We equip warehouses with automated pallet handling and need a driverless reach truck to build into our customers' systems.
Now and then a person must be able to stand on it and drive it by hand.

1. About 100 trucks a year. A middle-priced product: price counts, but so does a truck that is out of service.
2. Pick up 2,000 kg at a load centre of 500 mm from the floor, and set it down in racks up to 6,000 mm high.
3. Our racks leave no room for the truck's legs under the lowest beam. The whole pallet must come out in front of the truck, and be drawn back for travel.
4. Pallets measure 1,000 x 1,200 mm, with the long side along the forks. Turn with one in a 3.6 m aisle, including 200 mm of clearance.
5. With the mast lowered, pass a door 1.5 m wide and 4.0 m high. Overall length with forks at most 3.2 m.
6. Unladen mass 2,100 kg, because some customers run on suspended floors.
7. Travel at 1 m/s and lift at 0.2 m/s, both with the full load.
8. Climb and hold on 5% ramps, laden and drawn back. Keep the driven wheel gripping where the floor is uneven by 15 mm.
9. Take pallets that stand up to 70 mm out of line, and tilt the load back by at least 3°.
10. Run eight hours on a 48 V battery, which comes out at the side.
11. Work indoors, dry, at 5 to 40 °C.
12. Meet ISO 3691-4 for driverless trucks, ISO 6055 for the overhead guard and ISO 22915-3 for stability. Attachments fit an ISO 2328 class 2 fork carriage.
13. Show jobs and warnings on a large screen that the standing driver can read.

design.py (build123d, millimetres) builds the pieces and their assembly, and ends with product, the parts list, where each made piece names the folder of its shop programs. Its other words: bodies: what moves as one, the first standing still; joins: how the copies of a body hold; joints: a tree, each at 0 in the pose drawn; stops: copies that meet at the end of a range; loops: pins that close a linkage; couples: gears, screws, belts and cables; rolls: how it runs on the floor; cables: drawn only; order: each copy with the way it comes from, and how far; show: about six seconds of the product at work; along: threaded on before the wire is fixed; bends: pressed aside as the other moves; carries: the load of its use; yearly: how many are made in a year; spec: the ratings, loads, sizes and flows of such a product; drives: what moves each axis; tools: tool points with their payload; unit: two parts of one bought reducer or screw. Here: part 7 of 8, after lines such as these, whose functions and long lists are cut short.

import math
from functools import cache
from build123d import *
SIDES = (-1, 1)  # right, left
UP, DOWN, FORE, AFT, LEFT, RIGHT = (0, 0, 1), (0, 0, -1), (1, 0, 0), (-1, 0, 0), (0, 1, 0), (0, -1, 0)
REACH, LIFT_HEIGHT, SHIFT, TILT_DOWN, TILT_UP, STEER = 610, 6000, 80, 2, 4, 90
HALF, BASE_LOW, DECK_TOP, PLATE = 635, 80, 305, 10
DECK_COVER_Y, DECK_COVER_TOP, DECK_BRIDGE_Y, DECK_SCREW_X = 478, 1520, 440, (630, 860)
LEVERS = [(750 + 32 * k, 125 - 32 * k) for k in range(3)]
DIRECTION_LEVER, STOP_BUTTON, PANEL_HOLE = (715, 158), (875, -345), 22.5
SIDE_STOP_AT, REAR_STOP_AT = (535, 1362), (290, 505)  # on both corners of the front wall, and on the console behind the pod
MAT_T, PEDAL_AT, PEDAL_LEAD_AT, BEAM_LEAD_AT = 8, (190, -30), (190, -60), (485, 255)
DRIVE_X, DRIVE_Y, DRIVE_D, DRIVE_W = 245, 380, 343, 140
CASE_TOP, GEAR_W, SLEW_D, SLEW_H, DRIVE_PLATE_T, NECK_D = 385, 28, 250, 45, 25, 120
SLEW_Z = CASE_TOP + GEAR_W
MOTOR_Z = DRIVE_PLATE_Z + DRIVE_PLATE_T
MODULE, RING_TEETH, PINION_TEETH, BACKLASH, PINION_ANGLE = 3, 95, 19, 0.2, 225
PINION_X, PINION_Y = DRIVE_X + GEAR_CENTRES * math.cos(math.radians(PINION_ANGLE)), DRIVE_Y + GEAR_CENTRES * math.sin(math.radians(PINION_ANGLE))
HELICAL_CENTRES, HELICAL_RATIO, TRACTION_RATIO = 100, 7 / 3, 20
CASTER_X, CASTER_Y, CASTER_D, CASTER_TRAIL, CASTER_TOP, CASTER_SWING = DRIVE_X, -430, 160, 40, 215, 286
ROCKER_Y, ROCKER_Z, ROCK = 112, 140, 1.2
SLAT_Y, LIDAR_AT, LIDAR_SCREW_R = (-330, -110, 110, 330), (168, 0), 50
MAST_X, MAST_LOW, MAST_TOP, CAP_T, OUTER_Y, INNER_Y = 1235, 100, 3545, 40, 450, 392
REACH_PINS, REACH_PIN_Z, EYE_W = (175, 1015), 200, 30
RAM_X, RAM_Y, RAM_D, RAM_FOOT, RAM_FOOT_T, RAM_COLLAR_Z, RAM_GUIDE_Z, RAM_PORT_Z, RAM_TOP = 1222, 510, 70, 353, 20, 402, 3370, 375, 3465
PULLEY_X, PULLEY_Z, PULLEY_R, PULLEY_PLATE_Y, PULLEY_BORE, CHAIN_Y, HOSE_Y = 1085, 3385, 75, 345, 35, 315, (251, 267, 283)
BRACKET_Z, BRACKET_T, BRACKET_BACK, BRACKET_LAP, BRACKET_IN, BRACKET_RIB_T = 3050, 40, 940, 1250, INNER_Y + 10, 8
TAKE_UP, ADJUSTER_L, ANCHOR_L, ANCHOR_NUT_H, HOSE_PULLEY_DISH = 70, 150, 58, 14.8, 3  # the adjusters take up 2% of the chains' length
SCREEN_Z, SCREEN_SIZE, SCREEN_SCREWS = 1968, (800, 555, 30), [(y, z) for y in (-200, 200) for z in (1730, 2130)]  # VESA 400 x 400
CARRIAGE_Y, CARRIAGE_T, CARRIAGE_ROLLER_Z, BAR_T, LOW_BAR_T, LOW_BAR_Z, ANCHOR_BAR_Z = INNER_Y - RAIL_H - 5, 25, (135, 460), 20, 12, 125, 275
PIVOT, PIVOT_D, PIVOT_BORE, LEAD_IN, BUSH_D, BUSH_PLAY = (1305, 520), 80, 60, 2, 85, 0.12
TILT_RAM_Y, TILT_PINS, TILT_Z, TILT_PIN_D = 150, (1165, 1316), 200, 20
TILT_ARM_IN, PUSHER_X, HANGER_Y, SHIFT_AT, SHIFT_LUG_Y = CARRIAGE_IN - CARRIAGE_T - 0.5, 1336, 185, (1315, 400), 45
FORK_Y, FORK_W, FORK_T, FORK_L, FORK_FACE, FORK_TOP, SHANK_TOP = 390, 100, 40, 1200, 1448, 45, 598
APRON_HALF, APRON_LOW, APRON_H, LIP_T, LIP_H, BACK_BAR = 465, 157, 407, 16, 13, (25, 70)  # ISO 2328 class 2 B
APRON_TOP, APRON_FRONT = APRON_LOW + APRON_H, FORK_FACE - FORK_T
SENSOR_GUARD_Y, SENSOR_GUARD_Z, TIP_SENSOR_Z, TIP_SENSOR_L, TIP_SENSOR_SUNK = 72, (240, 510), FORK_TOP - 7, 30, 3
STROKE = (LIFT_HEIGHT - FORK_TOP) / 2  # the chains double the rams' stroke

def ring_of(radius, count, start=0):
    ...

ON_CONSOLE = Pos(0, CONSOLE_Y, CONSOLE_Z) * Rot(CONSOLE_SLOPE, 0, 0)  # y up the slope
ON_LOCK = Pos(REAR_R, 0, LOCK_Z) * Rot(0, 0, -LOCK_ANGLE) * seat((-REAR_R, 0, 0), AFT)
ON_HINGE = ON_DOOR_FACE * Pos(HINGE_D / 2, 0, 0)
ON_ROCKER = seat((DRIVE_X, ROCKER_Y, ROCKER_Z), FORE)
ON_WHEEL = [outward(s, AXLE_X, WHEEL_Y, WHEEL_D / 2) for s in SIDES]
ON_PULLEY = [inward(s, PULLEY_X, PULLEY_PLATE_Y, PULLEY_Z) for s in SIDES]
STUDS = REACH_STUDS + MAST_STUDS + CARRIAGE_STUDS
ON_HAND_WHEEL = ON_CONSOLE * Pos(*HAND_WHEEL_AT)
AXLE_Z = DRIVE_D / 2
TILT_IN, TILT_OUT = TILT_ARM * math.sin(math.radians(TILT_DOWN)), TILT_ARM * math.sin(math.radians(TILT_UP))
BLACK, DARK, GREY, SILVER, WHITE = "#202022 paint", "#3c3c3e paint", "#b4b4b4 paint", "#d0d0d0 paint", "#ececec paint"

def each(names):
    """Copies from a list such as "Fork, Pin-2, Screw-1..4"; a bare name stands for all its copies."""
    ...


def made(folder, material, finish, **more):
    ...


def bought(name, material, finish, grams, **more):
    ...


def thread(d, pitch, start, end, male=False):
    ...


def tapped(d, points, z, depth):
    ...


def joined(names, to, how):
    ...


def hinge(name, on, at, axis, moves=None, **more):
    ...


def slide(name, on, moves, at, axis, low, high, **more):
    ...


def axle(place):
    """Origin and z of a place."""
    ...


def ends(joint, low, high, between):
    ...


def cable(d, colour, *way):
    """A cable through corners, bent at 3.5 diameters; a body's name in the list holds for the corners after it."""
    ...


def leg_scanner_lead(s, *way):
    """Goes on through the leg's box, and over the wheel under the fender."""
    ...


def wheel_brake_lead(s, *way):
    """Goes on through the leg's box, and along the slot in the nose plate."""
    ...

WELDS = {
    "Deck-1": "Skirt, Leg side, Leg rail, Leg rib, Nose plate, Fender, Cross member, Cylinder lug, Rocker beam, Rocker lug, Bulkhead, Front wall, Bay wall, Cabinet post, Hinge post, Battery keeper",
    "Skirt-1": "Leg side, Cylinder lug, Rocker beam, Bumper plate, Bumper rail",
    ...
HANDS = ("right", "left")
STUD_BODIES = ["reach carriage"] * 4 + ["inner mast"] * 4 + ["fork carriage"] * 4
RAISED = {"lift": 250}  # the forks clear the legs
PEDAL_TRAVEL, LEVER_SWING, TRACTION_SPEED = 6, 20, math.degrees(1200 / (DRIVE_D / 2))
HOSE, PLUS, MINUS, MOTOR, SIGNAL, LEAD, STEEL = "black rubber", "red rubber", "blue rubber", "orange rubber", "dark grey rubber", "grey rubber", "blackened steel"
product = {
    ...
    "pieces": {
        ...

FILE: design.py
        "Stop button": bought("emergency stop button 22 mm, 70 mm head, 2 NC", "plastic", "#d0261e plastic", 110, threads=[thread(22, 1.5, (0, 0, 0), (0, 0, -16), True)]),
        "Deck nut": bought("panel nut M22 x 1.5", "brass", "nickel", 8, threads=[thread(22, 1.5, (0, 0, 0), (0, 0, 5))]),
        "Stop button nut": bought("panel nut M22 x 1.5", "brass", "nickel", 8, threads=[thread(22, 1.5, (0, 0, 0), (0, 0, 5))]),
        "Shoulder base": made("shoulder_base", "ABS", "#2c2c2e plastic"),
        "Arm rest": made("arm_rest", "ABS", "white plastic"),
        "Left shoulder": made("left_shoulder", "ABS", "#2c2c2e plastic"),
        "Arm rest screw": {"bought": "ISO7380 M5x16"},
        # guard
        "Guard post": made("guard_post", "structural steel S355", BLACK),
        "Post bolt": {"bought": "ISO4017 M20x55"},
        "Post nut": {"bought": "ISO4032 M20"},
        "Canopy arm": made("canopy_arm", "structural steel S355", BLACK),
        "Canopy": made("canopy", "mild steel S235", DARK),
        "Canopy beam": made("canopy_beam", "mild steel S235", BLACK),
        "Canopy rear beam": made("canopy_rear_beam", "structural steel S355", BLACK),
        "Canopy slat": made("canopy_slat", "mild steel S235", BLACK),
        "Canopy rib": made("canopy_rib", "structural steel S355", BLACK),
        "Canopy screw": {"bought": "ISO4762 M12x40", "finish": "blackened steel"},
        "Lidar": bought("navigation lidar 360 deg, Ethernet, 24 V 20 W", "aluminium", "#1f78c8 paint", 2000, threads=tapped(6, ring_of(LIDAR_SCREW_R, 3), 0, 14)),
        "Lidar head": bought("navigation lidar 360 deg, Ethernet, 24 V 20 W", "PC", "black plastic", 400),
        "Lidar screw": {"bought": "ISO4762 M6x16"},
        "Warning lamp": bought("flashing lamp with sounder and horn, 24 V 5 W", "PC", "amber plastic", 90),
        "Lamp screw": {"bought": "ISO4762 M6x10"},
        # rollers of reach, mast and fork carriage
        "Roller stud": made("roller_stud", "structural steel S355", "steel"),
        "Roller shim": made("roller_shim", "steel DC01", "steel"),
        "Roller inner ring": bought("mast roller bearing 50 x 127.6 x 36, sealed", "bearing steel 100Cr6", "ground steel", 700),
        "Roller": bought("mast roller bearing 50 x 127.6 x 36, sealed", "bearing steel 100Cr6", "ground steel", 1920),
        "Thrust pad": made("thrust_pad", "phosphor bronze", "bronze"),
        "Thrust pad screw": {"bought": "ISO10642 M8x20"},
        # reach
        "Reach side": made("reach_side", "structural steel S355", BLACK),
        "Lower mast pad": made("lower_mast_pad", "structural steel S355", BLACK),
        "Upper mast pad": made("upper_mast_pad", "structural steel S355", BLACK),
        "Reach cross plate": made("reach_cross_plate", "structural steel S355", BLACK),
        "Reach support plate": made("reach_support_plate", "structural steel S355", BLACK),
        "Reach lug": made("reach_lug", "structural steel S355", BLACK),
        "Ram foot": made("ram_foot", "structural steel S355", BLACK),
        "Ram collar": made("ram_collar", "mild steel S235", SILVER),
        "Reach cylinder": bought(f"hydraulic cylinder 50/30 x {REACH}, eye ends for 25 mm pins, 180 bar", "steel", "black paint", 6700),
        "Reach rod": bought(f"hydraulic cylinder 50/30 x {REACH}, eye ends for 25 mm pins, 180 bar", "steel, hard chromed", "chrome", 4900),
        "Reach pin": made("reach_pin", "alloy steel 42CrMo4", "blackened steel"),
        "Reach clip": bought("external circlip DIN 471 25 x 1.2", "spring steel", "blackened steel", 2, flexible=True),
        # outer mast
        "Right outer upright": made("right_outer_upright", "structural steel S355", BLACK),
        "Left outer upright": made("left_outer_upright", "structural steel S355", BLACK),

        "Outer tie": made("outer_tie", "mild steel S235", BLACK),
        "Upper tie": made("upper_tie", "mild steel S235", BLACK),
        "Head plate": made("head_plate", "structural steel S355", BLACK),
        "Head tube": made("head_tube", "structural steel S355", DARK),
        "Head gusset": made("head_gusset", "structural steel S355", BLACK),
        "Guide seat": made("guide_seat", "structural steel S355", BLACK),
        "Guide jaw": made("guide_jaw", "structural steel S355", BLACK),
        "Guide shim": made("guide_shim", "steel DC01", "steel"),
        "Guide pad": made("guide_pad", "phosphor bronze", "bronze"),
        "Guide screw": {"bought": "ISO10642 M6x25", "finish": "blackened steel"},
        "Ram guide": made("ram_guide", "structural steel S355", BLACK),
        "Chain bracket": made("chain_bracket", "structural steel S355", BLACK),
        "Right bracket rib": made("right_bracket_rib", "structural steel S355", SILVER),
        "Left bracket rib": made("left_bracket_rib", "structural steel S355", SILVER),
        "Hose arm": made("hose_arm", "mild steel S235", SILVER),
        "Clamp tab": made("clamp_tab", "mild steel S235", BLACK),
        "Head clamp": bought("split clamp for a cable of 8 and two hoses of 13, white", "PA6", "#dedede plastic", 85),
        "Head clamp cap": bought("split clamp for a cable of 8 and two hoses of 13, white", "PA6", "#dedede plastic", 48),
        "Side clamp": bought("split clamp for a cable of 8 and two hoses of 13, black", "PA6", "#38383a plastic", 85),
        "Side clamp cap": bought("split clamp for a cable of 8 and two hoses of 13, black", "PA6", "#38383a plastic", 48),
        "Hose clamp screw": {"bought": "ISO4762 M5x45"},
        "Mast bolt": {"bought": "ISO4017 M14x35", "finish": "blackened steel"},
        "Lift ram": bought("single-acting hydraulic cylinder 56/50 x 2978, 180 bar", "steel", "dark grey paint", 35000, threads=[thread(12, 1.75, (0, 0, 0), (0, 0, 18)), thread(21, 1.814, (-33, 0, 22), (-15, 0, 22))]),
        "Lift rod": bought("single-acting hydraulic cylinder 56/50 x 2978, 180 bar", "steel tube, hard chromed", "chrome", 24000, threads=[thread(12, 1.75, (0, 0, 3152), (0, 0, 3126))]),
        "Ram foot screw": {"bought": "ISO10642 M12x35"},
        "Ram fitting": bought("hose-burst valve G1/2 with cutting-ring union 22L", "steel", "zinc steel", 150, threads=[thread(21, 1.814, (0, 0, 0), (0, 0, -14), True)]),
        "Feed pipe": made("feed_pipe", "mild steel S235", "#78b040 paint"),
        "Pipe clamp": bought("pipe clamp DIN 3015, 22 mm", "PP", "black plastic", 60),
        "Pipe clamp screw": {"bought": "ISO4762 M6x70", "finish": "blackened steel"},
        "Screen": bought("industrial touch terminal 37 inch, Ethernet, VESA 400, 24 V 50 W", "glass and aluminium", "#12304e plastic", 9000, threads=[thread(8, 1.25, (0, y, z - SCREEN_Z), (-14, y, z - SCREEN_Z)) for y, z in SCREEN_SCREWS]),
        "Screen screw": {"bought": "ISO7380 M8x16"},
        "Mast pane": made("mast_pane", "PET", "clear"),
        "Upper pane": made("upper_pane", "PET", "clear"),
        "Pane washer": bought("large washer ISO 7093 M6", "steel", "blackened steel", 2.8),
        "Pane screw": {"bought": "ISO7380 M6x12", "finish": "blackened steel"},
        "Mast switch": bought("Ethernet switch IP67, M12 sockets, 24 V 4 W, with one powered port of 15 W", "aluminium", "light grey paint", 700),
        "Mast switch screw": {"bought": "ISO4762 M6x10"},
        "Junction box": bought("distribution box for 24 V and CAN, six keyed M12 sockets", "aluminium", "light grey paint", 250),
        "Junction box screw": {"bought": "ISO4762 M6x10"},
        "Lift encoder": bought("draw-wire encoder 3.2 m, with 2.2 m of extension wire, CANopen Safety, 24 V", "aluminium", "aluminium", 550),
        "Lift encoder screw": {"bought": "ISO4762 M6x16"},
        "Chain adjuster": bought("leaf chain anchor bolt BL544, M16 x 150", "steel", "zinc steel", 370, threads=[thread(16, 2, (0, 0, 0), (0, 0, -ADJUSTER_L), True)]),
        "Chain anchor": bought("leaf chain anchor bolt BL544, M16 x 58", "steel", "zinc steel", 230, threads=[thread(16, 2, (0, 0, 0), (0, 0, -ANCHOR_L), True)]),
        "Anchor nut": {"bought": "ISO4032 M16"},
        "Anchor lock nut": {"bought": "ISO4032 M16"},
        # inner mast
        "Inner upright": made("inner_upright", "structural steel S355", BLACK),
        "Inner tie": made("inner_tie", "structural steel S355", BLACK),
        "Tie spacer": made("tie_spacer", "structural steel S355", BLACK),
        "Mast cap": made("mast_cap", "structural steel S355", BLACK),
        "Pulley plate": made("pulley_plate", "structural steel S355", BLACK),
        "Top tie": made("top_tie", "structural steel S355", BLACK),
        "Hose keeper": made("hose_keeper", "mild steel S235", BLACK),
        "Pulley axle": made("pulley_axle", "structural steel S355", "steel"),
        "Rod screw": {"bought": "ISO10642 M12x60", "finish": "blackened steel"},
        "Pulley bearing inner ring": bought("double-row ball bearing 3207-2RS, 35 x 72 x 27", "bearing steel 100Cr6", "ground steel", 220),
        "Pulley bearing outer ring": bought("double-row ball bearing 3207-2RS, 35 x 72 x 27", "bearing steel 100Cr6", "ground steel", 220),
        "Chain pulley": made("chain_pulley", "steel C45", "blackened steel"),
        "Pulley spacer": made("pulley_spacer", "free-cutting steel 11SMnPb30", "zinc steel"),
        "Hose pulley": made("hose_pulley", "acetal (POM)", "#5a5a5c plastic"),
        "Pulley clip": bought("external circlip DIN 471 35 x 1.5", "spring steel", "blackened steel", 4, flexible=True),
        # fork carriage
        "Carriage side": made("carriage_side", "structural steel S355", BLACK),
        "Carriage low bar": made("carriage_low_bar", "structural steel S355", BLACK),
        "Anchor bar": made("anchor_bar", "structural steel S355", BLACK),
        "End clamp tab": made("end_clamp_tab", "mild steel S235", BLACK),
        "End clamp": bought("short split clamp for a cable of 8 and two hoses of 13, black", "PA6", "#38383a plastic", 68),
        "End clamp cap": bought("short split clamp for a cable of 8 and two hoses of 13, black", "PA6", "#38383a plastic", 38),
        "End clamp screw": {"bought": "ISO4762 M5x45"},
        "Tilt ram lug": made("tilt_ram_lug", "structural steel S355", BLACK),
        "Tilt bush": bought("wrapped bush 80 x 85 x 25, PTFE-lined", "steel and bronze", "bronze", 125),
        "Tilt ram": bought("hydraulic cylinder 50/28 x 34, eye ends for 20 mm pins, 180 bar", "steel", "black paint", 1500),
        "Tilt rod": bought("hydraulic cylinder 50/28 x 34, eye ends for 20 mm pins, 180 bar", "steel, hard chromed", "chrome", 800),
        "Tilt pin": made("tilt_pin", "alloy steel 42CrMo4", "blackened steel"),
        "Tilt clip": bought("external circlip DIN 471 20 x 1.2", "spring steel", "blackened steel", 1.3, flexible=True),
        "Tilt arm": made("tilt_arm", "structural steel S355", BLACK),
        "Pusher bar": made("pusher_bar", "structural steel S355", BLACK),
        "Pusher lug": made("pusher_lug", "structural steel S355", BLACK),
        "Slide pad": made("slide_pad", "acetal (POM)", "#dedede plastic"),
        "Slide pad screw": {"bought": "ISO10642 M6x16"},
        "Tilt shaft": made("tilt_shaft", "alloy steel 42CrMo4", "chrome"),
        "Shaft screw": bought("dog-point set screw ISO 4028 M10 x 30", "steel", "blackened steel", 14, threads=[thread(10, 1.5, (0, 0, 0), (0, 0, -25), True)]),
        "Shaft lock nut": {"bought": "ISO4035 M10"},
        "Tilt sensor": bought("inclinometer 10 deg, CANopen, 24 V 1 W", "aluminium", "black paint", 110),
        "Shift encoder": bought("draw-wire encoder 0.5 m, CANopen, 24 V 1 W", "aluminium", "aluminium", 180),
        "Arm sensor screw": {"bought": "ISO4762 M6x12"},
        "Shift cylinder": bought("hydraulic cylinder 50/25 x 160, tapped ends, 180 bar", "steel", "black paint", 2300, threads=[thread(12, 1.75, (0, 0, 0), (0, 0, 20))]),
        "Shift cylinder screw": {"bought": "ISO10642 M12x40"},
        "Shift rod": bought("hydraulic cylinder 50/25 x 160, tapped ends, 180 bar", "steel, hard chromed", "chrome", 1050, threads=[thread(12, 1.75, (0, 0, TILT_ARM_IN + SHIFT_LUG_Y), (0, 0, TILT_ARM_IN + SHIFT_LUG_Y - 24))]),
        "Shift rod bolt": {"bought": "ISO4017 M12x40"},
        "Apron": made("apron", "structural steel S355", BLACK),
        "Apron bar": made("apron_bar", "structural steel S355", BLACK),
        "Apron hanger": made("apron_hanger", "structural steel S355", BLACK),
        "Shift bush": bought("wrapped bush 80 x 85 x 25, PTFE-lined", "steel and bronze", "bronze", 125),
        "Shift lug": made("shift_lug", "structural steel S355", BLACK),
        "Apron keeper": made("apron_keeper", "structural steel S355", BLACK),
        "Backrest post": made("backrest_post", "mild steel S235", BLACK),
        "Backrest rail": made("backrest_rail", "mild steel S235", BLACK),
        "Backrest bar": made("backrest_bar", "mild steel S235", BLACK),
        "Backrest hoop": made("backrest_hoop", "mild steel S235", BLACK),
        "Backrest screw": {"bought": "ISO4762 M12x40"},
        "Fork": bought("forged fork arm 100 x 40 x 1200, ISO 2328 class 2 B, 1250 kg at 500, drilled for a tip sensor, tested to ISO 2330", "alloy steel 42CrMo4", DARK, 51400,
                       threads=[thread(16, 2, (APRON_FRONT - LIP_T / 2, 0, SHANK_TOP), (APRON_FRONT - LIP_T / 2, 0, APRON_TOP)),
                                thread(8, 1, (FORK_FACE + FORK_L, 0, TIP_SENSOR_Z), (FORK_FACE + FORK_L - TIP_SENSOR_L - TIP_SENSOR_SUNK, 0, TIP_SENSOR_Z))]),
        "Fork lock": bought("fork lock plunger M16, pin 12", "steel", "blackened steel", 110, threads=[thread(16, 2, (0, 0, 0), (0, 0, -24), True)]),
        "Fork end screw": {"bought": "ISO4762 M8x16", "finish": "blackened steel"},
        "Pallet camera": bought("3D pallet camera, power over Ethernet, 10 W", "aluminium", "black paint", 350),
        "Front scanner": bought("compact pallet and obstacle scanner, CANopen with a through socket, 24 V 5 W", "aluminium", "black paint", 300),
        "Load switch": bought("photoelectric load-seated switch, range 60 mm, 24 V 0.5 W", "zinc", "black paint", 70),
        "Fork box": bought("sensor box, three inputs, CANopen, 24 V 1 W", "aluminium", "black paint", 160),
        "Sensor guard": made("sensor_guard", "structural steel S355", BLACK),
        "Sensor guard screw": {"bought": "ISO4762 M6x25"},
        "Tip sensor": bought("photoelectric fork tip sensor M8 x 1, range 300 mm, 24 V 0.5 W", "stainless steel", "stainless steel", 10, threads=[thread(8, 1, (0, 0, 0), (0, 0, -TIP_SENSOR_L), True)]),
        "Apron sensor screw": {"bought": "ISO4762 M6x16"},
    },
    "bodies": {
        "chassis": ["Deck-1"],
        "right wheel": each("Load hub-1, Load tyre-1, Hub cap-1, Hub cap screw-1..4, Hub seal-1, Inner bearing cup-1, Outer bearing cup-1, Wheel brake discs-1"),
        "left wheel": each("Load hub-2, Load tyre-2, Hub cap-2, Hub cap screw-5..8, Hub seal-2, Inner bearing cup-2, Outer bearing cup-2, Wheel brake discs-2"),
        "rocker": each("Drive cheek, Rocker boss, Caster arm, Caster pad, Caster shim, Rocker rib, Drive plate, Rocker bush, Caster plate, Caster screw, Slewing outer ring, Slewing screw, Traction motor, "
            "Traction motor screw, Brake body, Brake plate, Brake leads, Brake screw, Speed encoder, Steering motor, Steering motor screw"),
        "caster fork": each("Caster fork"),
        "caster wheels": each("Caster wheels"),
        "drive unit": each("Gearbox case, Ring gear, Slewing inner ring, Neck screw"),
        "motor rotor": each("Gearbox input, Traction rotor, Brake disc, Speed encoder hub"),
        "layshaft": each("Gearbox layshaft"),
        "drive wheel": each("Gearbox output, Drive wheel, Wheel bolt"),
        "pinion": each("Steering shaft, Steering pinion, Pinion washer, Pinion screw"),
        "rear door": each("Hinge cup half, Rear door, Louvre filter, Door seal, Lock body, Lock nut"),
        "lock cam": each("Lock spindle, Lock cam, Lock screw"),
        "pedal": each("Pedal"),
        "hand wheel": each("Wheel spindle, Hand wheel, Hub insert, Knob insert, Hand wheel screw, Wheel knob"),
        "lever 1": each("Lever-1"),
        "lever 2": each("Lever-2"),
        "lever 3": each("Lever-3"),
        "lever 4": each("Direction lever"),
        "reach carriage": each("Roller stud-1..4, Roller shim-1..4, Roller inner ring-1..4, Thrust pad-1..4, Thrust pad screw-1..4, Reach side, Reach cross plate, Reach support plate, Reach lug, "
            "Ram foot, Ram collar, Reach rod, Reach pin-2, Reach clip-2, Right outer upright, Left outer upright, Outer tie, Upper tie, Head plate, Head tube, Head gusset, "
            "Ram guide, Chain bracket, Right bracket rib, Left bracket rib, Hose arm, Clamp tab, Head clamp, Head clamp cap, Side clamp, Side clamp cap, Hose clamp screw, Mast bolt, "
            "Lift ram, Ram foot screw, Ram fitting, Feed pipe, Pipe clamp, Pipe clamp screw, Screen, Screen screw, Mast switch, Mast switch screw, Junction box-1, "
            "Junction box screw-1..2, Lift encoder, Lift encoder screw, Chain adjuster, Anchor nut-1..2, Anchor lock nut-1..2, "
                               "Lower mast pad, Upper mast pad, Guide seat, Guide jaw, Guide shim, Guide pad, Guide screw, Mast pane, Upper pane, Pane washer, Pane screw"),
        "inner mast": each("Roller stud-5..8, Roller shim-5..8, Roller inner ring-5..8, Thrust pad-5..8, Thrust pad screw-5..8, Lift rod, Inner upright, Inner tie, Tie spacer, Mast cap, "
            "Pulley plate, Top tie, Hose keeper, Pulley axle, Rod screw, Pulley bearing inner ring, Pulley spacer, Pulley clip"),
        "fork carriage": each("Roller stud-9..12, Roller shim-9..12, Roller inner ring-9..12, Thrust pad-9..12, Thrust pad screw-9..12, Chain anchor, Anchor nut-3..4, Anchor lock nut-3..4, "
            "Carriage side, Carriage low bar, Anchor bar, Tilt ram lug, Tilt bush, Tilt pin-1, Tilt pin-3, Tilt clip-1, Tilt clip-3, Junction box-2, Junction box screw-3..4, "
                              "End clamp tab, End clamp, End clamp cap, End clamp screw"),
        "right chain pulley": each("Pulley bearing outer ring-1, Chain pulley-1"),
        "left chain pulley": each("Pulley bearing outer ring-2, Chain pulley-2"),
        "right hose pulley": each("Hose pulley-1"),
        "left hose pulley": each("Hose pulley-2"),
        "right tilt ram": each("Tilt ram-1"),
        "left tilt ram": each("Tilt ram-2"),
        "right tilt rod": each("Tilt rod-1"),
        "left tilt rod": each("Tilt rod-2"),
        "tilt frame": each("Tilt pin-2, Tilt pin-4, Tilt clip-2, Tilt clip-4, Tilt arm, Pusher bar, Pusher lug, Slide pad, Slide pad screw, Tilt shaft, Shaft screw, Shaft lock nut, "
            "Tilt sensor, Shift encoder, Arm sensor screw, Shift cylinder, Shift cylinder screw"),
        "apron": each("Shift rod, Shift rod bolt, Apron, Apron bar, Apron hanger, Shift bush, Shift lug, Apron keeper, Backrest post, Backrest rail, Backrest bar, Backrest hoop, Backrest screw, Fork, "
            "Fork lock, Fork end screw, Pallet camera, Front scanner, Load switch, Fork box, Sensor guard, Sensor guard screw, Tip sensor, Apron sensor screw, Small bush-3..4"),
        **{f"roller {k + 1}": [f"Roller-{k + 1}"] for k in range(len(STUDS))},
    },
    # Every screw in metal goes in with medium thread locker
    "joins": [
        *[[a, b, "weld"] for a, names in WELDS.items() for b in each(names)],
        *[pair for name in ("Inner bearing cup", "Outer bearing cup", "Hub seal") for pair in joined(name, "Load hub", "press")],
        *joined("Pulley bearing outer ring, Tilt bush, Shift bush, Rocker bush", "Chain pulley, Carriage side, Apron hanger, Rocker boss, Rocker boss", "press"),
        *joined("Hub insert, Knob insert", "Hand wheel, Hand wheel", "press"),  # they are melted in with a hot tip
        *joined("Hose bush, Cable bush, Battery lead bush, Loom bush, Lead bush", "Bulkhead, Bulkhead, Front wall, Front wall, Deck, Cross member, Canopy, Rocker beam", "press"),
        *joined("Small bush, Edge lead bush, Leg lead bush", "Skirt, Deck, Apron, Apron, Skirt, Cross member, Cross member, Rocker beam", "press"),
        *joined("Bulkhead trim, Front shelf trim, Side shelf trim, Door seal", "Bulkhead, Shelf, Shelf, Rear door", "glue"),
        *joined("Feed pipe", "Ram fitting", "crimp"),  # the union's nut draws a cutting ring into the pipe
        *joined("Floor mat, Grip pad, Bay pocket, Contact edge, Display, Louvre filter", "Deck, Right cover, Bay wall, Bumper rail, Instrument pod, Rear door", "glue"),
        *joined("Instrument pod, Arm rest, Left shoulder", "Console, Shoulder base", "glue"),  # solvent cement
        *joined("Tip sensor", "Fork", "glue"),  # medium thread-locking compound
    ],
    "joints": [
        # the floor sets the rocker, which follows 17 mm of unevenness; beyond that it meets the deck, and the truck stands on four corners; on a level floor it swings only with the rear jacked up
        hinge("rocker", "chassis", *axle(ON_ROCKER), range=[-ROCK, ROCK], holds_by="load"),
        hinge("steering", "rocker", (DRIVE_X, DRIVE_Y, SLEW_Z), UP, "drive unit", range=[-STEER, STEER]),
        hinge("traction", "drive unit", (DRIVE_X, DRIVE_Y, AXLE_Z), LEFT, "drive wheel"),
        slide("reach", "chassis", "reach carriage", (REACH_PINS[1], 0, REACH_PIN_Z), FORE, 0, REACH),
        slide("lift", "reach carriage", "inner mast", (MAST_X, 0, RAM_FOOT), UP, 0, STROKE),
        slide("fork travel", "inner mast", "fork carriage", (MAST_X, 0, ANCHOR_BAR_Z), UP, 0, STROKE),
        hinge("tilt", "fork carriage", (PIVOT[0], 0, PIVOT[1]), LEFT, "tilt frame", range=[-TILT_UP, TILT_DOWN], after=RAISED),
        slide("side shift", "tilt frame", "apron", (PIVOT[0], 0, PIVOT[1]), LEFT, -SHIFT, SHIFT, after=RAISED),
        hinge("layshaft", "drive unit", (DRIVE_X, DRIVE_Y + HELICAL_CENTRES, CASE_TOP), UP),
        hinge("motor rotor", "rocker", (DRIVE_X, DRIVE_Y, MOTOR_Z), UP),
        hinge("pinion", "rocker", (PINION_X, PINION_Y, MOTOR_Z), UP),
        hinge("caster fork", "rocker", (CASTER_X, CASTER_Y, CASTER_TOP), UP),
        hinge("caster wheels", "caster fork", (CASTER_X - CASTER_TRAIL, CASTER_Y, CASTER_D / 2), LEFT),
        *[hinge(f"{hand} wheel", "chassis", axle(at)[0], LEFT) for hand, at in zip(HANDS, ON_WHEEL)],
        *[hinge(f"roller {k + 1}", body, *axle(at)) for k, (body, at) in enumerate(zip(STUD_BODIES, STUDS))],
        *[hinge(f"{hand} {kind} pulley", "inner mast", *axle(at)) for hand, at in zip(HANDS, ON_PULLEY) for kind in ("chain", "hose")],
        *[hinge(f"{hand} tilt ram", "fork carriage", (TILT_PINS[0], s * TILT_RAM_Y, TILT_Z), LEFT) for hand, s in zip(HANDS, SIDES)],
        *[slide(f"{hand} tilt rod", f"{hand} tilt ram", f"{hand} tilt rod", (TILT_PINS[1], s * TILT_RAM_Y, TILT_Z), FORE, -TILT_IN - 0.1, TILT_OUT + 0.1) for hand, s in zip(HANDS, SIDES)],
        hinge("lock cam", "rear door", *axle(ON_LOCK), range=[0, 90], holds_by=each("Lock spindle, Lock body")),  # the door's foam seal also draws the cam against the post
        hinge("rear door", "chassis", *axle(ON_HINGE), range=[-82, 0], after={"lock cam": 90}, holds_by="hand", lifts_off=True),
        hinge("hand wheel", "chassis", *axle(ON_HAND_WHEEL), holds_by=each("Wheel spindle, Wheel sensor")),
        # lift, reach, tilt or shift as the screen selects, and travel; each lever's own spring centres it when the hand lets go
        *[hinge(f"lever {k + 1}", "chassis", (x, y, DECK_COVER_TOP + 28), LEFT, range=[-LEVER_SWING, LEVER_SWING], holds_by="hand") for k, (x, y) in enumerate((*LEVERS, DIRECTION_LEVER))],
        slide("pedal", "chassis", "pedal", (*PEDAL_AT, DECK_TOP), DOWN, 0, PEDAL_TRAVEL, holds_by=each("Pedal, Pedal base")),  # it keeps no setting: the switch's own spring lifts it again
    ],
    "stops": [
        *ends("reach", 0, REACH, "Reach rod, Reach cylinder"), *ends("lift", 0, STROKE, "Lift rod-1, Lift ram-1"),
        *ends("side shift", -SHIFT, SHIFT, "Shift rod, Shift cylinder"), *ends("pedal", 0, PEDAL_TRAVEL, "Pedal, Pedal base"),
        {"joint": "rocker", "at": -ROCK, "between": each("Caster arm, Deck")}, {"joint": "rocker", "at": ROCK, "between": each("Rocker rib, Deck")},
    ],
    "loops": [{"between": [f"{hand} tilt rod", "tilt frame"], "at": (TILT_PINS[1], s * TILT_RAM_Y, TILT_Z), "axis": LEFT} for hand, s in zip(HANDS, SIDES)],
    "couples": [
        {"follows": "pinion", "drive": "steering", "ratio": -RING_TEETH / PINION_TEETH, "between": each("Steering pinion, Ring gear")},
        {"follows": "layshaft", "drive": "traction", "ratio": TRACTION_RATIO / HELICAL_RATIO, "between": each("Gearbox layshaft, Gearbox output"), "unit": True},
        {"follows": "motor rotor", "drive": "layshaft", "ratio": -HELICAL_RATIO, "between": each("Gearbox input, Gearbox layshaft"), "unit": True},
        {"follows": "fork travel", "drive": "lift", "ratio": 1, "cable": True},  # the two leaf chains
    ],
    "bends": [each("Door seal, Cabinet post")],
    "rolls": {"along": FORE, "wheels": [["traction", "Drive wheel-1"], ["right wheel", "Load tyre-1"], ["left wheel", "Load tyre-2"], ["caster wheels", "Caster wheels-1"]], "driven_by": "traction"},
    # Rams are rated at 140 bar and relieved at 180, the lift rams at 110 and 115, which raise no more than 2400 kg; reach and shift rams pull with their annulus.
    # Lift and tilt have two rams each, of which one is named.
    "drives": [
        {"joint": "traction", "by": each("Traction motor, Traction rotor"), "rated": 515, "peak": 1000, "speed": TRACTION_SPEED, "brake": True, "with": "steering"},
        {"joint": "steering", "by": each("Steering motor, Steering shaft"), "rated": 400, "peak": 600, "speed": 45},
        {"joint": "reach", "by": each("Reach cylinder, Reach rod"), "rated": 17000, "peak": 22000, "speed": 200, "brake": True},
        {"joint": "lift", "by": each("Lift ram-1, Lift rod-1"), "rated": 54000, "peak": 56000, "speed": 110, "brake": True},
        {"joint": "tilt", "by": each("Tilt ram-1, Tilt rod-1"), "rated": 17000, "peak": 22000, "speed": 2, "brake": True},
        {"joint": "side shift", "by": each("Shift cylinder, Shift rod"), "rated": 20000, "peak": 26000, "speed": 50, "brake": True},
    ],
    # Fully reached out, the truck answers the 1346 kg m of 2000 kg with 1760. The load chart at a load centre of 500: 2000 kg at any height with the mast drawn in, which is how it travels
    # and takes slopes; fully reached out, 2000 kg up to 2.5 m and 1550 kg at 6 m. At a centre of 600 the same moments allow 1750 and 1400 kg. No point of it tips under 4.4% of tilt (ISO 22915-3: 4%).
    # The load wheels' brakes hold 2.76 kN whatever the rear weighs, against the 2.16 kN with which 5% pulls the laden truck.
    # Below a fork height of 550 the computer centres the side shift and levels the forks, by shift encoder and tilt sensor, before it lowers them between the legs.
    # A load wider than that gap is drawn in only above that height, over the leg scanners.
    "tools": [{"on": "Fork-1", "at": (FORK_FACE + 500, 0, FORK_TOP), "payload_kg": 2000}],
    "carries": [{"on": each("Fork"), "newtons": 19620}],
    # Rails. 48 V: the 200 Ah battery, through its plug, the 300 A fuse and the main contactor, on 70 mm2 cable.
    #        24 V: the 500 W converter (20 A), fed ahead of the contactor through a 15 A fuse and switched on by the key.
    #        Key supply, 48 V 2 A: from the precharge unit to the three drives' logic. The unit charges their links through 22 ohm (2.4 A at most), and the contactor closes only at 90% of the battery's volts.
    # Traction motor 3.7 kW (170 A peak): first inverter, 350 A, three 35 mm2 phases; its encoder, thermistor and 24 V brake: that inverter's plugs.
    # Pump motor 8 kW (220 A): second inverter, 350 A, three 35 mm2 phases and an encoder lead. Steering motor 0.6 kW (30 A peak): steering drive, 50 A, behind a 40 A fuse, with its absolute encoder and the hand wheel.
    # Valve coils, 8 x 0.75 A, for lift, reach, tilt and shift: the valve board, which also reads the levers and gets its 24 V through the safety controller.
    # Four stop buttons, pedal, key, four safety scanners, contact edge, slope sensor and both pressure transducers: two-channel inputs of the safety controller and its module. It drops the contactor,
    # the drives' torque and the valves, and all three brakes fall in; its 24 V output works the warning lamp and sounder. Load wheel brakes, 2 x 1.7 A: the module's outputs.
    # The speed encoder and the steering's safety encoder go straight to the module, which picks the scanners' fields by them, and trips above 0.3 m/s while a field is off to take a pallet.
    # CAN, from the computer: safety controller, drives, valve board, display, battery, reach encoder, and by the two junction boxes lift encoder, shift encoder, tilt sensor, front scanner
    # and the fork box, which reads the fork tip sensors and the load switch; either stops the reach.
    # Ethernet, from the network unit: computer, lidar (20 W from the powered port), and by the mast switch screen and pallet camera (10 W from the powered port).
    # The mast's 24 V (screen 50 W, switch and camera 14 W, sensors 9 W: 3 A) and the fan have outputs of their own on the converter.
    "cables": [
        # hydraulics
        cable(35, HOSE, (430, 458, 635), (430, 350, 635, 106), (570, 350, 635)),  # suction
        cable(19, HOSE, (430, 510, 583), (430, 510, 525, 57.5), (505, 590, 525), (906, 590, 525), (906, 225, 525), (888, 240, 940), (888, 160, 940)),  # pressure
        cable(19, HOSE, (888, 160, 1028), (888, 198, 1028), (795, 285, 1028), (795, 430, 1028)),  # return
        cable(19, HOSE, (951, -72, 948), (1018, -72, 948), (1018, -72, 600), (990, -425, 600), "reach carriage", (990, -425, 1010), (1095, -510, 1010), (1095, -510, 880)),  # right lift ram
        cable(19, HOSE, (951, 72, 948), (1018, 72, 948), (1018, 72, 600), (990, 425, 600), "reach carriage", (990, 425, 1010), (1095, 510, 1010), (1095, 510, 880)),  # left lift ram
        cable(13, HOSE, (951, -18, 948), (997, -18, 948), (997, -18, 274), (890, -18, 274), (890, -18, 224)),  # reach, in
        cable(13, HOSE, (951, 18, 948), (997, 18, 948), (997, 18, 268), (330, 18, 268), (240, 18, 224)),  # reach, out
        cable(13, HOSE, (951, -80, 994), (1045, -80, 994), (1045, -80, 500), (1045, -385, 500), "reach carriage", (1045, -385, 1190), (1105, -480, 1330), (1105, -480, 2470), (965, -267, 2790), (965, -267, 3010), (1010, -267, 3200), "inner mast", (1010, -267, 3460, 75), (1160, -267, 3460, 75), "fork carriage", (1160, -267, 210), (1270, -215, 210), "tilt frame", (1275, -215, 315), (1310, -85, 315), (1310, -85, 370.5)),  # side shift, out
        cable(13, HOSE, (951, -50, 994), (1045, -50, 994), (1045, -50, 470), (1045, -405, 470), "reach carriage", (1045, -405, 1190), (1121, -480, 1330), (1121, -480, 2470), (965, -283, 2790), (965, -283, 3010), (1010, -283, 3200), "inner mast", (1010, -283, 3460, 75), (1160, -283, 3460, 75), "fork carriage", (1160, -283, 180), (1283, -252, 180), "tilt frame", (1300, -250, 330), (1308, -250, 371)),  # side shift, in
        cable(13, HOSE, (951, 80, 994), (1045, 80, 994), (1045, 80, 500), (1045, 385, 500), "reach carriage", (1045, 385, 1190), (1105, 480, 1330), (1105, 480, 2470), (965, 267, 2790), (965, 267, 3010), (1010, 267, 3200), "inner mast", (1010, 267, 3460, 75), (1160, 267, 3460, 75), "fork carriage", (1160, 267, 205), "left tilt ram", (1205, 180, 205)),  # tilt, out
        cable(13, HOSE, (951, 50, 994), (1045, 50, 994), (1045, 50, 470), (1045, 405, 470), "reach carriage", (1045, 405, 1190), (1121, 480, 1330), (1121, 480, 2470), (965, 283, 2790), (965, 283, 3010), (1010, 283, 3200), "inner mast", (1010, 283, 3460, 75), (1160, 283, 3460, 75), "fork carriage", (1160, 283, 160), (1262, 283, 160), "left tilt ram", (1262, 178, 188)),  # tilt, in
        cable(13, HOSE, "left tilt ram", (1205, 119, 200), "right tilt ram", (1205, -119, 200)),  # between the tilt rams, out
        cable(13, HOSE, "left tilt ram", (1262, 119, 200), "right tilt ram", (1262, -119, 200)),  # between the tilt rams, in
        # leaf chains and draw wires
        *[cable(16, STEEL, "reach carriage", (PULLEY_X - PULLEY_R, s * CHAIN_Y, BRACKET_Z + BRACKET_T + ANCHOR_NUT_H + TAKE_UP + 40), "inner mast", *[(PULLEY_X + v * PULLEY_R, s * CHAIN_Y, PULLEY_Z + PULLEY_R, PULLEY_R) for v in SIDES],
                "fork carriage", (PULLEY_X + PULLEY_R, s * CHAIN_Y, ANCHOR_BAR_Z + BAR_T + 40)) for s in SIDES],
        cable(1, "steel", (615, 185, 190), "reach carriage", (1060, 185, 190)),  # reach
        cable(1, "steel", "reach carriage", (1288, 478, 1260), "inner mast", (1288, 478, 3505)),  # lift
        cable(1, "steel", "tilt frame", (1338, 236.5, 277), "apron", (1338, 12.5, 277)),  # side shift
        # 48 V
        *[cable(14, LEAD, (740, y + 30, 840), (740, y + 30, 1148), (850, y, 1148), (965, y, 1148), (1160, y, 1112, 68), (1160, y, 1272, 68), (1061, y, 1272)) for y in (-543, -527)],  # the battery's two cores
        cable(14, PLUS, (936, -543, 1260), (829, -543, 1260), (829, -543, 1370), (829, -330, 1370), (829, -330, 1258)),  # plug to fuse
        cable(14, PLUS, (777.5, -330, 1258), (777.5, -330, 1380), (777.5, -460, 1380), (632.5, -460, 1380), (632.5, -347.5, 1380), (632.5, -347.5, 1308)),  # fuse to contactor
        cable(14, PLUS, (632.5, -312.5, 1308), (632.5, -312.5, 1410), (632.5, 483, 1410), (632.5, 483, 1300), (385, 483, 1300), (385, 483, 1187.5), (455, 483, 1187.5)),  # contactor to pump inverter
        cable(14, MINUS, (936, -527, 1260), (580, -527, 1260), (580, 345, 1260), (580, 345, 1410), (580, 454, 1410), (580, 454, 1300), (385, 454, 1300), (385, 454, 1187.5), (455, 454, 1187.5)),  # plug to pump inverter
        cable(12, PLUS, (455, 483, 1187.5), (390, 483, 1187.5), (390, 328, 1187.5), (455, 328, 1187.5)),  # link to traction inverter
        cable(12, MINUS, (455, 454, 1187.5), (345, 454, 1187.5), (345, 299, 1187.5), (455, 299, 1187.5)),  # link to traction inverter
        cable(6, PLUS, (632.5, -312.5, 1308), (632.5, -312.5, 1345), (580, -312.5, 1345), (580, -445, 1345), (649, -445, 1345), (649, -445, 1253)),  # contactor to the 40 A fuse
        cable(6, PLUS, (649, -475, 1253), (649, -475, 1290), (565, -475, 1290), (565, 525, 1290), (445, 525, 1290), (445, 525, 1182.5), (480, 525, 1182.5)),  # 40 A fuse to steering drive
        cable(6, MINUS, (455, 454, 1187.5), (420, 454, 1187.5), (420, 454, 1240), (420, 555, 1240), (420, 555, 1182.5), (480, 555, 1182.5)),  # link to steering drive
        cable(11, MOTOR, (455, 212, 1187.5), (350, 212, 1187.5), (350, 300, 1187.5), (350, 300, 690), "rocker", (350, 195, 690), (260, 195, 690), (260, 255, 690)),  # traction U
        cable(11, MOTOR, (455, 241, 1187.5), (365, 241, 1187.5), (365, 241, 780), (365, 330, 780), (365, 330, 690), "rocker", (365, 180, 690), (245, 180, 690), (245, 255, 690)),  # traction V
        cable(11, MOTOR, (455, 270, 1187.5), (380, 270, 1187.5), (380, 270, 690), "rocker", (380, 165, 690), (230, 165, 690), (230, 255, 690)),  # traction W
        cable(11, MOTOR, (455, 367, 1187.5), (385, 367, 1187.5), (385, 367, 1070), (385, 480, 1070), (385, 480, 1010)),  # pump U
        cable(11, MOTOR, (455, 396, 1187.5), (385, 396, 1187.5), (385, 396, 1085), (385, 505, 1085), (385, 505, 1010)),  # pump V
        cable(11, MOTOR, (455, 425, 1187.5), (385, 425, 1187.5), (385, 425, 1100), (385, 530, 1100), (385, 530, 1010)),  # pump W
        cable(10, MOTOR, (480, 585, 1182.5), (115, 585, 1182.5), (115, 250, 1182.5), "rocker", (115, 250, 790)),  # steering motor, three cores
        cable(6, PLUS, (777.5, -330, 1258), (777.5, -330, 1295), (777.5, -445, 1295), (679, -445, 1295), (679, -445, 1253)),  # main fuse to the 15 A fuse
        cable(6, PLUS, (679, -475, 1253), (679, -475, 1305), (735, -475, 1305), (735, -250, 1305), (630, -250, 1305), (630, -182.5, 1305), (630, -182.5, 1268)),  # 15 A fuse to converter
        cable(6, MINUS, (936, -527, 1260), (890, -527, 1260), (890, -527, 1315), (720, -527, 1315), (720, -235, 1315), (585, -235, 1315), (585, -117.5, 1315), (630, -117.5, 1315), (630, -117.5, 1268)),  # plug to converter
        cable(5, PLUS, (777.5, -330, 1258), (777.5, -330, 1282), (819, -275, 1282), (819, -275, 1253)),  # main fuse to precharge unit
        cable(5, MINUS, (630, -117.5, 1268), (630, -117.5, 1298), (670, -117.5, 1298), (670, -220, 1298), (819, -235, 1298), (819, -235, 1253)),  # its return
        cable(5, PLUS, (819, -255, 1253), (819, -255, 1334), (632.5, -270, 1334), (632.5, -312.5, 1334), (632.5, -312.5, 1308)),  # precharge, round the contactor
        cable(5, PLUS, (849, -275, 1253), (849, -275, 1405), (605, -275, 1405), (605, 205, 1405), (605, 205, 1318), (408, 205, 1318), (408, 211, 1091), (455, 211, 1091)),  # key supply of the traction inverter
        cable(5, PLUS, (455, 220, 1091), (402, 220, 1091), (402, 220, 1135), (402, 476, 1135), (402, 476, 1091), (455, 476, 1091)),  # key supply of the pump inverter
        cable(5, PLUS, (455, 483, 1091), (432, 483, 1091), (432, 521, 1101), (480, 521, 1101)),  # key supply of the steering drive
        # 24 V, stop circuit and signals
        cable(7, SIGNAL, (704, -168.6, 1268), (704, -168.6, 1365), (704, -110, 1365), (834, -110, 1365), (834, -194, 1365), (834, -194, 1323)),  # supply of the safety controller
        cable(7, SIGNAL, (704, -112.9, 1268), (704, -112.9, 1330), (775, -112.9, 1330), (775, 1.1, 1330), (714, 1.1, 1330), (714, 1.1, 1288)),  # supply of the computer
        cable(7, SIGNAL, (704, -131.4, 1268), (704, -131.4, 1310), (765, -131.4, 1310), (765, 286.2, 1310), (699, 286.2, 1310), (699, 286.2, 1258)),  # supply of the network unit
        cable(5, SIGNAL, (704, -150, 1268), (704, -150, 1325), (755, -150, 1325), (755, 80, 1325), (800, 80, 1325), (800, 80, 1185), (800, 245, 1185), (563, 245, 1185), (563, 245, 1000)),  # fan
        cable(6, SIGNAL, (834, -172, 1323), (834, -172, 1360), (669, -172, 1360), (669, -330, 1360), (669, -330, 1308)),  # contactor coil
        cable(6, SIGNAL, (864, -194, 1323), (864, -194, 1420), (925, -194, 1420), (925, -345, 1420), (875, -345, 1420), (875, -345, 1460)),  # stop button
        cable(8, SIGNAL, (864, -106, 1323), (864, -106, 1370), (775, -106, 1370), (775, 366, 1370), (835, 366, 1370), (835, 366, 1216.6)),  # switched supply of the valve board
        cable(6, SIGNAL, (834, -150, 1323), (834, -150, 1360), (695, -150, 1360), (695, -150, 1310), (695, 145, 1310), (135, 145, 1310), (135, 145, 1360), (84, 145, 1360), (84, 418, 1360), (84, 418, 1430.1), (84, 414.7, 1441.6)),  # key switch, mode contacts
        cable(5, SIGNAL, (704, -94.3, 1268), (704, -94.3, 1315), (704, 150, 1315), (130, 150, 1315), (130, 150, 1370), (92, 150, 1370), (92, 418, 1370), (92, 418, 1430.1), (92, 414.7, 1441.6)),  # key switch to the enable input of the converter
        cable(6, SIGNAL, (864, -172, 1323), (864, -172, 1375), (565, -172, 1375), (565, 190, 1375), (565, 190, 1290), (485, 190, 1290), (485, 190, 490), (485, 240, 490), (485, 240, 255), (485, -60, 255), (190, -60, 255), (190, -60, 305)),  # pedal
        cable(6, SIGNAL, (864, -150, 1323), (864, -150, 1375), (575, -150, 1375), (575, 180, 1375), (575, 180, 1295), (485, 180, 1295), (485, 180, 500), (485, 260, 500), (485, 260, 160), (485, 600, 160), (140, 600, 160), (76, 540, 160), (62, 444, 160), (30, 448, 160), (-33, 452, 160)),  # rear scanner
        cable(5, SIGNAL, (864, -128, 1323), (864, -128, 1355), (565, -128, 1355), (565, 185, 1355), (565, 185, 1290), (505, 185, 1290), (505, 185, 490), (505, 260, 490), (505, 260, 96), (505, 600, 96), (200, 600, 96), (200, 640, 96)),  # contact edge
        cable(6, SIGNAL, (804, -194, 1323), (804, -194, 1385), (585, -194, 1385), (585, 165, 1385), (585, 165, 1305), (495, 165, 1305), (495, 165, 470), (495, 250, 470), (495, 250, 256), (495, 200, 256), (600, 200, 256), (600, 120, 256), (600, 120, 132), (600, 53, 132)),  # fork scanner
        cable(5, SIGNAL, (804, -106, 1323), (804, -106, 1348), (850, 50, 1348), (850, 50, 1160), (888, -90, 1160), (888, -90, 1100)),  # lift pressure
        cable(5, SIGNAL, (804, -128, 1323), (804, -128, 1343), (884, -128, 1343), (884, 0, 1343), (862, 50, 1343), (862, 50, 1135), (888, -50, 1135), (888, -50, 1100)),  # tilt pressure
        cable(5, SIGNAL, (804, -172, 1323), (804, -172, 1346), (849, -235, 1346), (849, -235, 1253)),  # precharge unit's relays and monitor
        cable(6, SIGNAL, (830, -95, 1250), (830, -85, 1250)),  # bus of the safety module
        cable(7, SIGNAL, (704, -187.1, 1268), (704, -187.1, 1340), (745, -73.8, 1340), (804, -73.8, 1340), (804, -73.8, 1293)),  # supply of the safety module and the wheel brakes
        cable(6, SIGNAL, (864, -73.8, 1293), (864, -73.8, 1335), (905, -73.8, 1335), (905, -450, 1335), (848, -490, 1362), (848, -535, 1362), (876, -535, 1362)),  # right stop button
        cable(6, SIGNAL, (864, -51.3, 1293), (864, -51.3, 1325), (905, -51.3, 1325), (905, 400, 1362), (848, 490, 1362), (848, 535, 1362), (876, 535, 1362)),  # left stop button
        cable(6, SIGNAL, (834, -73.8, 1293), (834, -73.8, 1416), (655, -73.8, 1416), (655, 505, 1416), (655, 505, 1318), (290, 505, 1318), (290, 505, 1385),
              *[tuple((ON_CONSOLE * Pos(*REAR_STOP_AT, -deep)).position) for deep in (105, 60)]),  # rear stop button
        cable(5, SIGNAL, (864, -28.8, 1293), (864, -28.8, 1318), (742, 20, 1318), (742, 392, 1318), (669, 392, 1318), (669, 392, 1233)),  # slope sensor
        cable(6, SIGNAL, (804, -51.3, 1293), (804, -51.3, 1352), (612, -51.3, 1352), (612, 232, 1352), (612, 232, 1308), (300, 232, 1308), (300, 232, 960), "rocker", (245, 380, 960), (245, 380, 892.9)),  # speed encoder
        cable(6, SIGNAL, (834, -51.3, 1293), (834, -51.3, 1380), (620, -51.3, 1380), (620, 272, 1380), (620, 272, 1308), (100, 272, 1308), "rocker", (100, 272, 790)),  # steering safety encoder

        *[cable(d, SIGNAL, (*plug, 1293), (*plug, top), (595, plug[1], top), (595, y, top), (595, y, 1320), (x, y, 1320), (x, y, 440), (*drop, 440), *way)
          for d, plug, top, (x, y), drop, way in (
              (6, (804, -28.8), 1364, (520, 158), (510, 250), leg_scanner_lead(-1, (510, 250, 243), (516, 150, 243), (516, -450, 243), (516, -530, 218), (516, -583, 218))),
              (5, (834, -28.8), 1372, (512, 166), (495, 235), wheel_brake_lead(-1, (495, 235, 236), (524, 150, 243), (524, -450, 243), (524, -530, 212), (524, -576, 212))),
              (6, (804, -6.3), 1388, (475, 158), (480, 250), leg_scanner_lead(1, (480, 250, 218), (480, 583, 218))),
              (5, (834, -6.3), 1396, (520, 174), (495, 265), wheel_brake_lead(1, (495, 265, 212), (495, 576, 212))))],  # leg scanners and wheel brakes
        cable(5, SIGNAL, (804, -150, 1323), (804, -150, 1395), (725, -150, 1395), (725, 480, 1395), (725, 540, 1352), (725, 617, 1352), (829, 617, 1352), (829, 617, 1470), (834, 597, 1520), (834, 597, 1800, 2500), (777, 597, 2418, 150), (745, 597, 2470), (700, 548, 2490), (660, 548, 2507), (325, 548, 2507), (270, 548, 2550), (177, 548, 2550), (177, 300, 2550), (177, 265, 2566), (177, 220, 2566), (205, 220, 2566)),  # warning lamp
        cable(6, SIGNAL, (834, -128, 1323), (834, -128, 1360), (570, -128, 1360), (570, 215.6, 1360), (570, 215.6, 1295), (420, 215.6, 1295), (420, 215.6, 1091), (455, 215.6, 1091)),  # torque off
        cable(6, SIGNAL, (834, -106, 1323), (834, -106, 1360), (714, -106, 1360), (714, 23.3, 1360), (714, 23.3, 1288)),  # safety state
        cable(6, SIGNAL, (714, 178.9, 1288), (714, 178.9, 1350), (714, 251.9, 1350), (714, 251.9, 1300), (420, 251.9, 1300), (420, 251.9, 1091), (455, 251.9, 1091)),  # CAN of the drives
        cable(6, SIGNAL, (455, 251.9, 1091), (420, 251.9, 1091), (420, 370.6, 1091), (455, 370.6, 1091)),  # CAN and torque off
        cable(6, SIGNAL, (455, 406.9, 1091), (420, 406.9, 1091), (420, 406.9, 1040), (420, 525, 1040), (420, 525, 1101), (480, 525, 1101)),  # CAN and torque off
        cable(6, SIGNAL, (455, 288.1, 1091), (415, 288.1, 1091), (415, 288.1, 665), (415, 220, 665), "rocker", (305, 220, 665), (305, 268, 665), (270, 268, 665)),  # traction encoder and thermistor
        cable(6, SIGNAL, (455, 324.4, 1091), (420, 324.4, 1091), (420, 324.4, 829.3), (420, 255, 829.3), "rocker", (245, 255, 829.3), (245, 291.3, 829.3)),  # brake
        cable(6, SIGNAL, (455, 443.1, 1091), (370, 443.1, 1091), (370, 535, 1091), (440, 535, 1091), (440, 460, 1091), (440, 460, 1010)),  # pump encoder
        cable(6, SIGNAL, (480, 555, 1101), (135, 555, 1101), (135, 270, 1101), "rocker", (135, 270, 790)),  # steering encoder
        cable(6, SIGNAL, (480, 585, 1101), (265, 585, 1101), (265, 585, 1180), (265, 192.1, 1180), (265, 192.1, 1365.3), (265, 188.8, 1376.9)),  # hand wheel
        cable(6, SIGNAL, (714, 112.2, 1288), (714, 112.2, 1370), (714, 404.3, 1370), (714, 404.3, 1320), (276, 404.3, 1320), (276, 404.3, 1459.5), (276, 390.6, 1507.6), (276, 349.7, 1508.8)),  # display
        cable(6, SIGNAL, (714, 134.4, 1288), (714, 134.4, 1325), (765, 134.4, 1325), (765, 308.8, 1325), (699, 308.8, 1325), (699, 308.8, 1258)),  # Ethernet
        cable(6, SIGNAL, (714, 67.8, 1288), (714, 67.8, 1325), (820, 67.8, 1325), (820, 234, 1325), (820, 234, 1216.6)),  # CAN of the valve board
        cable(6, SIGNAL, (714, 45.6, 1288), (714, 45.6, 1325), (800, 45.6, 1325), (800, 45.6, 1180), (800, -450, 1180), (740, -450, 1180), (740, -450, 840)),  # battery management
        cable(6, SIGNAL, (714, 90, 1288), (714, 90, 1340), (565, 90, 1340), (565, 175, 1340), (565, 175, 1290), (505, 175, 1290), (505, 175, 510), (505, 240, 510), (505, 240, 210), (505, 150, 210), (505, 150, 264), (505, 200, 264), (660, 200, 264), (660, 214, 190), (625, 214, 190)),  # reach encoder
        cable(7, SIGNAL, (699, 353.8, 1258), (699, 353.8, 1365), (699, 608, 1365), (829, 608, 1365), (829, 608, 1470), (833, 590, 1520), (833, 590, 1800, 2500), (776, 590, 2418, 150), (745, 590, 2470), (700, 557, 2490), (660, 557, 2507), (325, 557, 2507), (270, 557, 2550), (168, 557, 2550), (168, 0, 2550), (168, 0, 2580)),  # lidar
        cable(4, SIGNAL, (793, 267, 1216.6), (793, 267, 1330), (755, 267, 1330), (755, 61, 1330), (814, 61, 1330), (814, 61, 1475)),  # tilt and shift lever
        cable(4, SIGNAL, (793, 289, 1216.6), (793, 289, 1380), (740, 289, 1380), (740, 93, 1380), (782, 93, 1380), (782, 93, 1475)),  # reach lever
        cable(4, SIGNAL, (793, 311, 1216.6), (793, 311, 1385), (750, 311, 1385), (750, 125, 1385), (750, 125, 1475)),  # lift lever
        cable(4, SIGNAL, (793, 333, 1216.6), (793, 333, 1380), (715, 333, 1380), (715, 158, 1380), (715, 158, 1475)),  # direction lever
        cable(5, SIGNAL, (873, 256.6, 1216.6), (873, 256.6, 1260), (805, 256.6, 1260), (805, 65, 1260), (805, 65, 938), (745, 65, 938), (745, -105, 938), (773, -105, 938)),  # valve coil 1
        cable(5, SIGNAL, (873, 264.2, 1216.6), (873, 264.2, 1265), (810, 264.2, 1265), (810, 70, 1265), (810, 70, 1002), (745, 70, 1002), (745, -105, 1002), (773, -105, 1002)),  # valve coil 2
        cable(5, SIGNAL, (873, 271.8, 1216.6), (873, 271.8, 1270), (815, 271.8, 1270), (815, 70, 1270), (815, 70, 938), (730, 70, 938), (730, -35, 938), (773, -35, 938)),  # valve coil 3
        cable(5, SIGNAL, (873, 279.4, 1216.6), (873, 279.4, 1275), (825, 279.4, 1275), (825, 75, 1275), (825, 75, 1002), (730, 75, 1002), (730, -35, 1002), (773, -35, 1002)),  # valve coil 4
        cable(5, SIGNAL, (873, 320.6, 1216.6), (873, 320.6, 1265), (873, 35, 1265), (873, 35, 1050), (740, 35, 1050), (740, 35, 938), (773, 35, 938)),  # valve coil 5
        cable(5, SIGNAL, (873, 328.2, 1216.6), (873, 328.2, 1270), (873, 35, 1270), (805, 35, 1270), (805, 35, 1040), (745, 35, 1040), (745, 35, 1002), (773, 35, 1002)),  # valve coil 6
        cable(5, SIGNAL, (873, 335.8, 1216.6), (873, 335.8, 1275), (873, 65, 1275), (820, 65, 1275), (820, 65, 980), (745, 65, 980), (745, 65, 938), (745, 105, 938), (773, 105, 938)),  # valve coil 7
        cable(5, SIGNAL, (873, 343.4, 1216.6), (873, 343.4, 1280), (873, 65, 1280), (873, 65, 1050), (873, 105, 1050), (745, 105, 1050), (745, 105, 1002), (773, 105, 1002)),  # valve coil 8
        # the mast: supply, CAN and Ethernet hang in one loop beside the lift hoses
        cable(8, SIGNAL, (704, -205.7, 1268), (704, -205.7, 1400), (704, 449, 1400), (870, 449, 1400), (870, 449, 1300), (985, 449, 1300), (985, 339, 712), (985, 181, 712), "reach carriage", (985, 264, 1500), (985, 264, 1635), (1050, 264, 1635)),  # 24 V to the mast
        cable(6, SIGNAL, (714, 156.7, 1288), (714, 156.7, 1390), (714, 440, 1390), (870, 440, 1390), (870, 440, 1300), (985, 440, 1300), (985, 330, 720), (985, 190, 720), "reach carriage", (975, 264, 1500), (975, 264, 1655), (1050, 264, 1655)),  # CAN to the mast
        cable(6, SIGNAL, (699, 331.2, 1258), (699, 331.2, 1380), (699, 432, 1380), (870, 432, 1380), (870, 432, 1300), (985, 432, 1300), (985, 322, 728), (985, 198, 728), "reach carriage", (985, 114, 1500), (985, 114, 1626), (1040, 114, 1626)),  # Ethernet to the mast
        cable(6, SIGNAL, "reach carriage", (1050, 264, 1675), (995, 264, 1675), (995, 144, 1664), (1040, 144, 1664)),  # supply of the mast switch
        cable(7, SIGNAL, "reach carriage", (1050, 294, 1635), (1000, 294, 1635), (1000, 294, 1580), (1000, 195, 1580), (1080, 195, 1580), (1080, 195, 1690.5)),  # supply of the screen
        cable(6, SIGNAL, "reach carriage", (1040, 144, 1626), (995, 144, 1626), (995, 144, 1580), (1080, -130, 1580), (1080, -130, 1690.5)),  # Ethernet of the screen
        cable(6, SIGNAL, "reach carriage", (1050, 294, 1655), (1005, 294, 1655), (1005, 380, 1640), (1072, 474, 1620), (1160, 474, 1570), (1175, 560, 1500), (1286, 560, 1400), (1286, 560, 1216), (1286, 520, 1216)),  # lift encoder
        cable(8, SIGNAL, "reach carriage", (1040, 114, 1664), (990, 114, 1664), (990, 20, 1664), (1072, -200, 1655), (1072, -420, 1655), (1089, -480, 1740), (1089, -480, 2470), (965, -251, 2790), (965, -251, 3010), (1010, -251, 3200), "inner mast", (1010, -251, 3460, 75), (1160, -251, 3460, 75), "fork carriage", (1160, -251, 240), (1160, -195, 240), (1160, -195, 390), (1185, -6, 390), (1185, -6, 340)),  # Ethernet to the fork carriage
        cable(8, SIGNAL, "reach carriage", (1050, 294, 1675), (1000, 294, 1675), (1000, 370, 1675), (1055, 440, 1675), (1089, 480, 1740), (1089, 480, 2470), (965, 251, 2790), (965, 251, 3010), (1010, 251, 3200), "inner mast", (1010, 251, 3460, 75), (1160, 251, 3460, 75), "fork carriage", (1160, 251, 240), (1160, 195, 240), (1160, 195, 390), (1185, 24, 390), (1185, 24, 340)),  # 24 V and CAN to the fork carriage
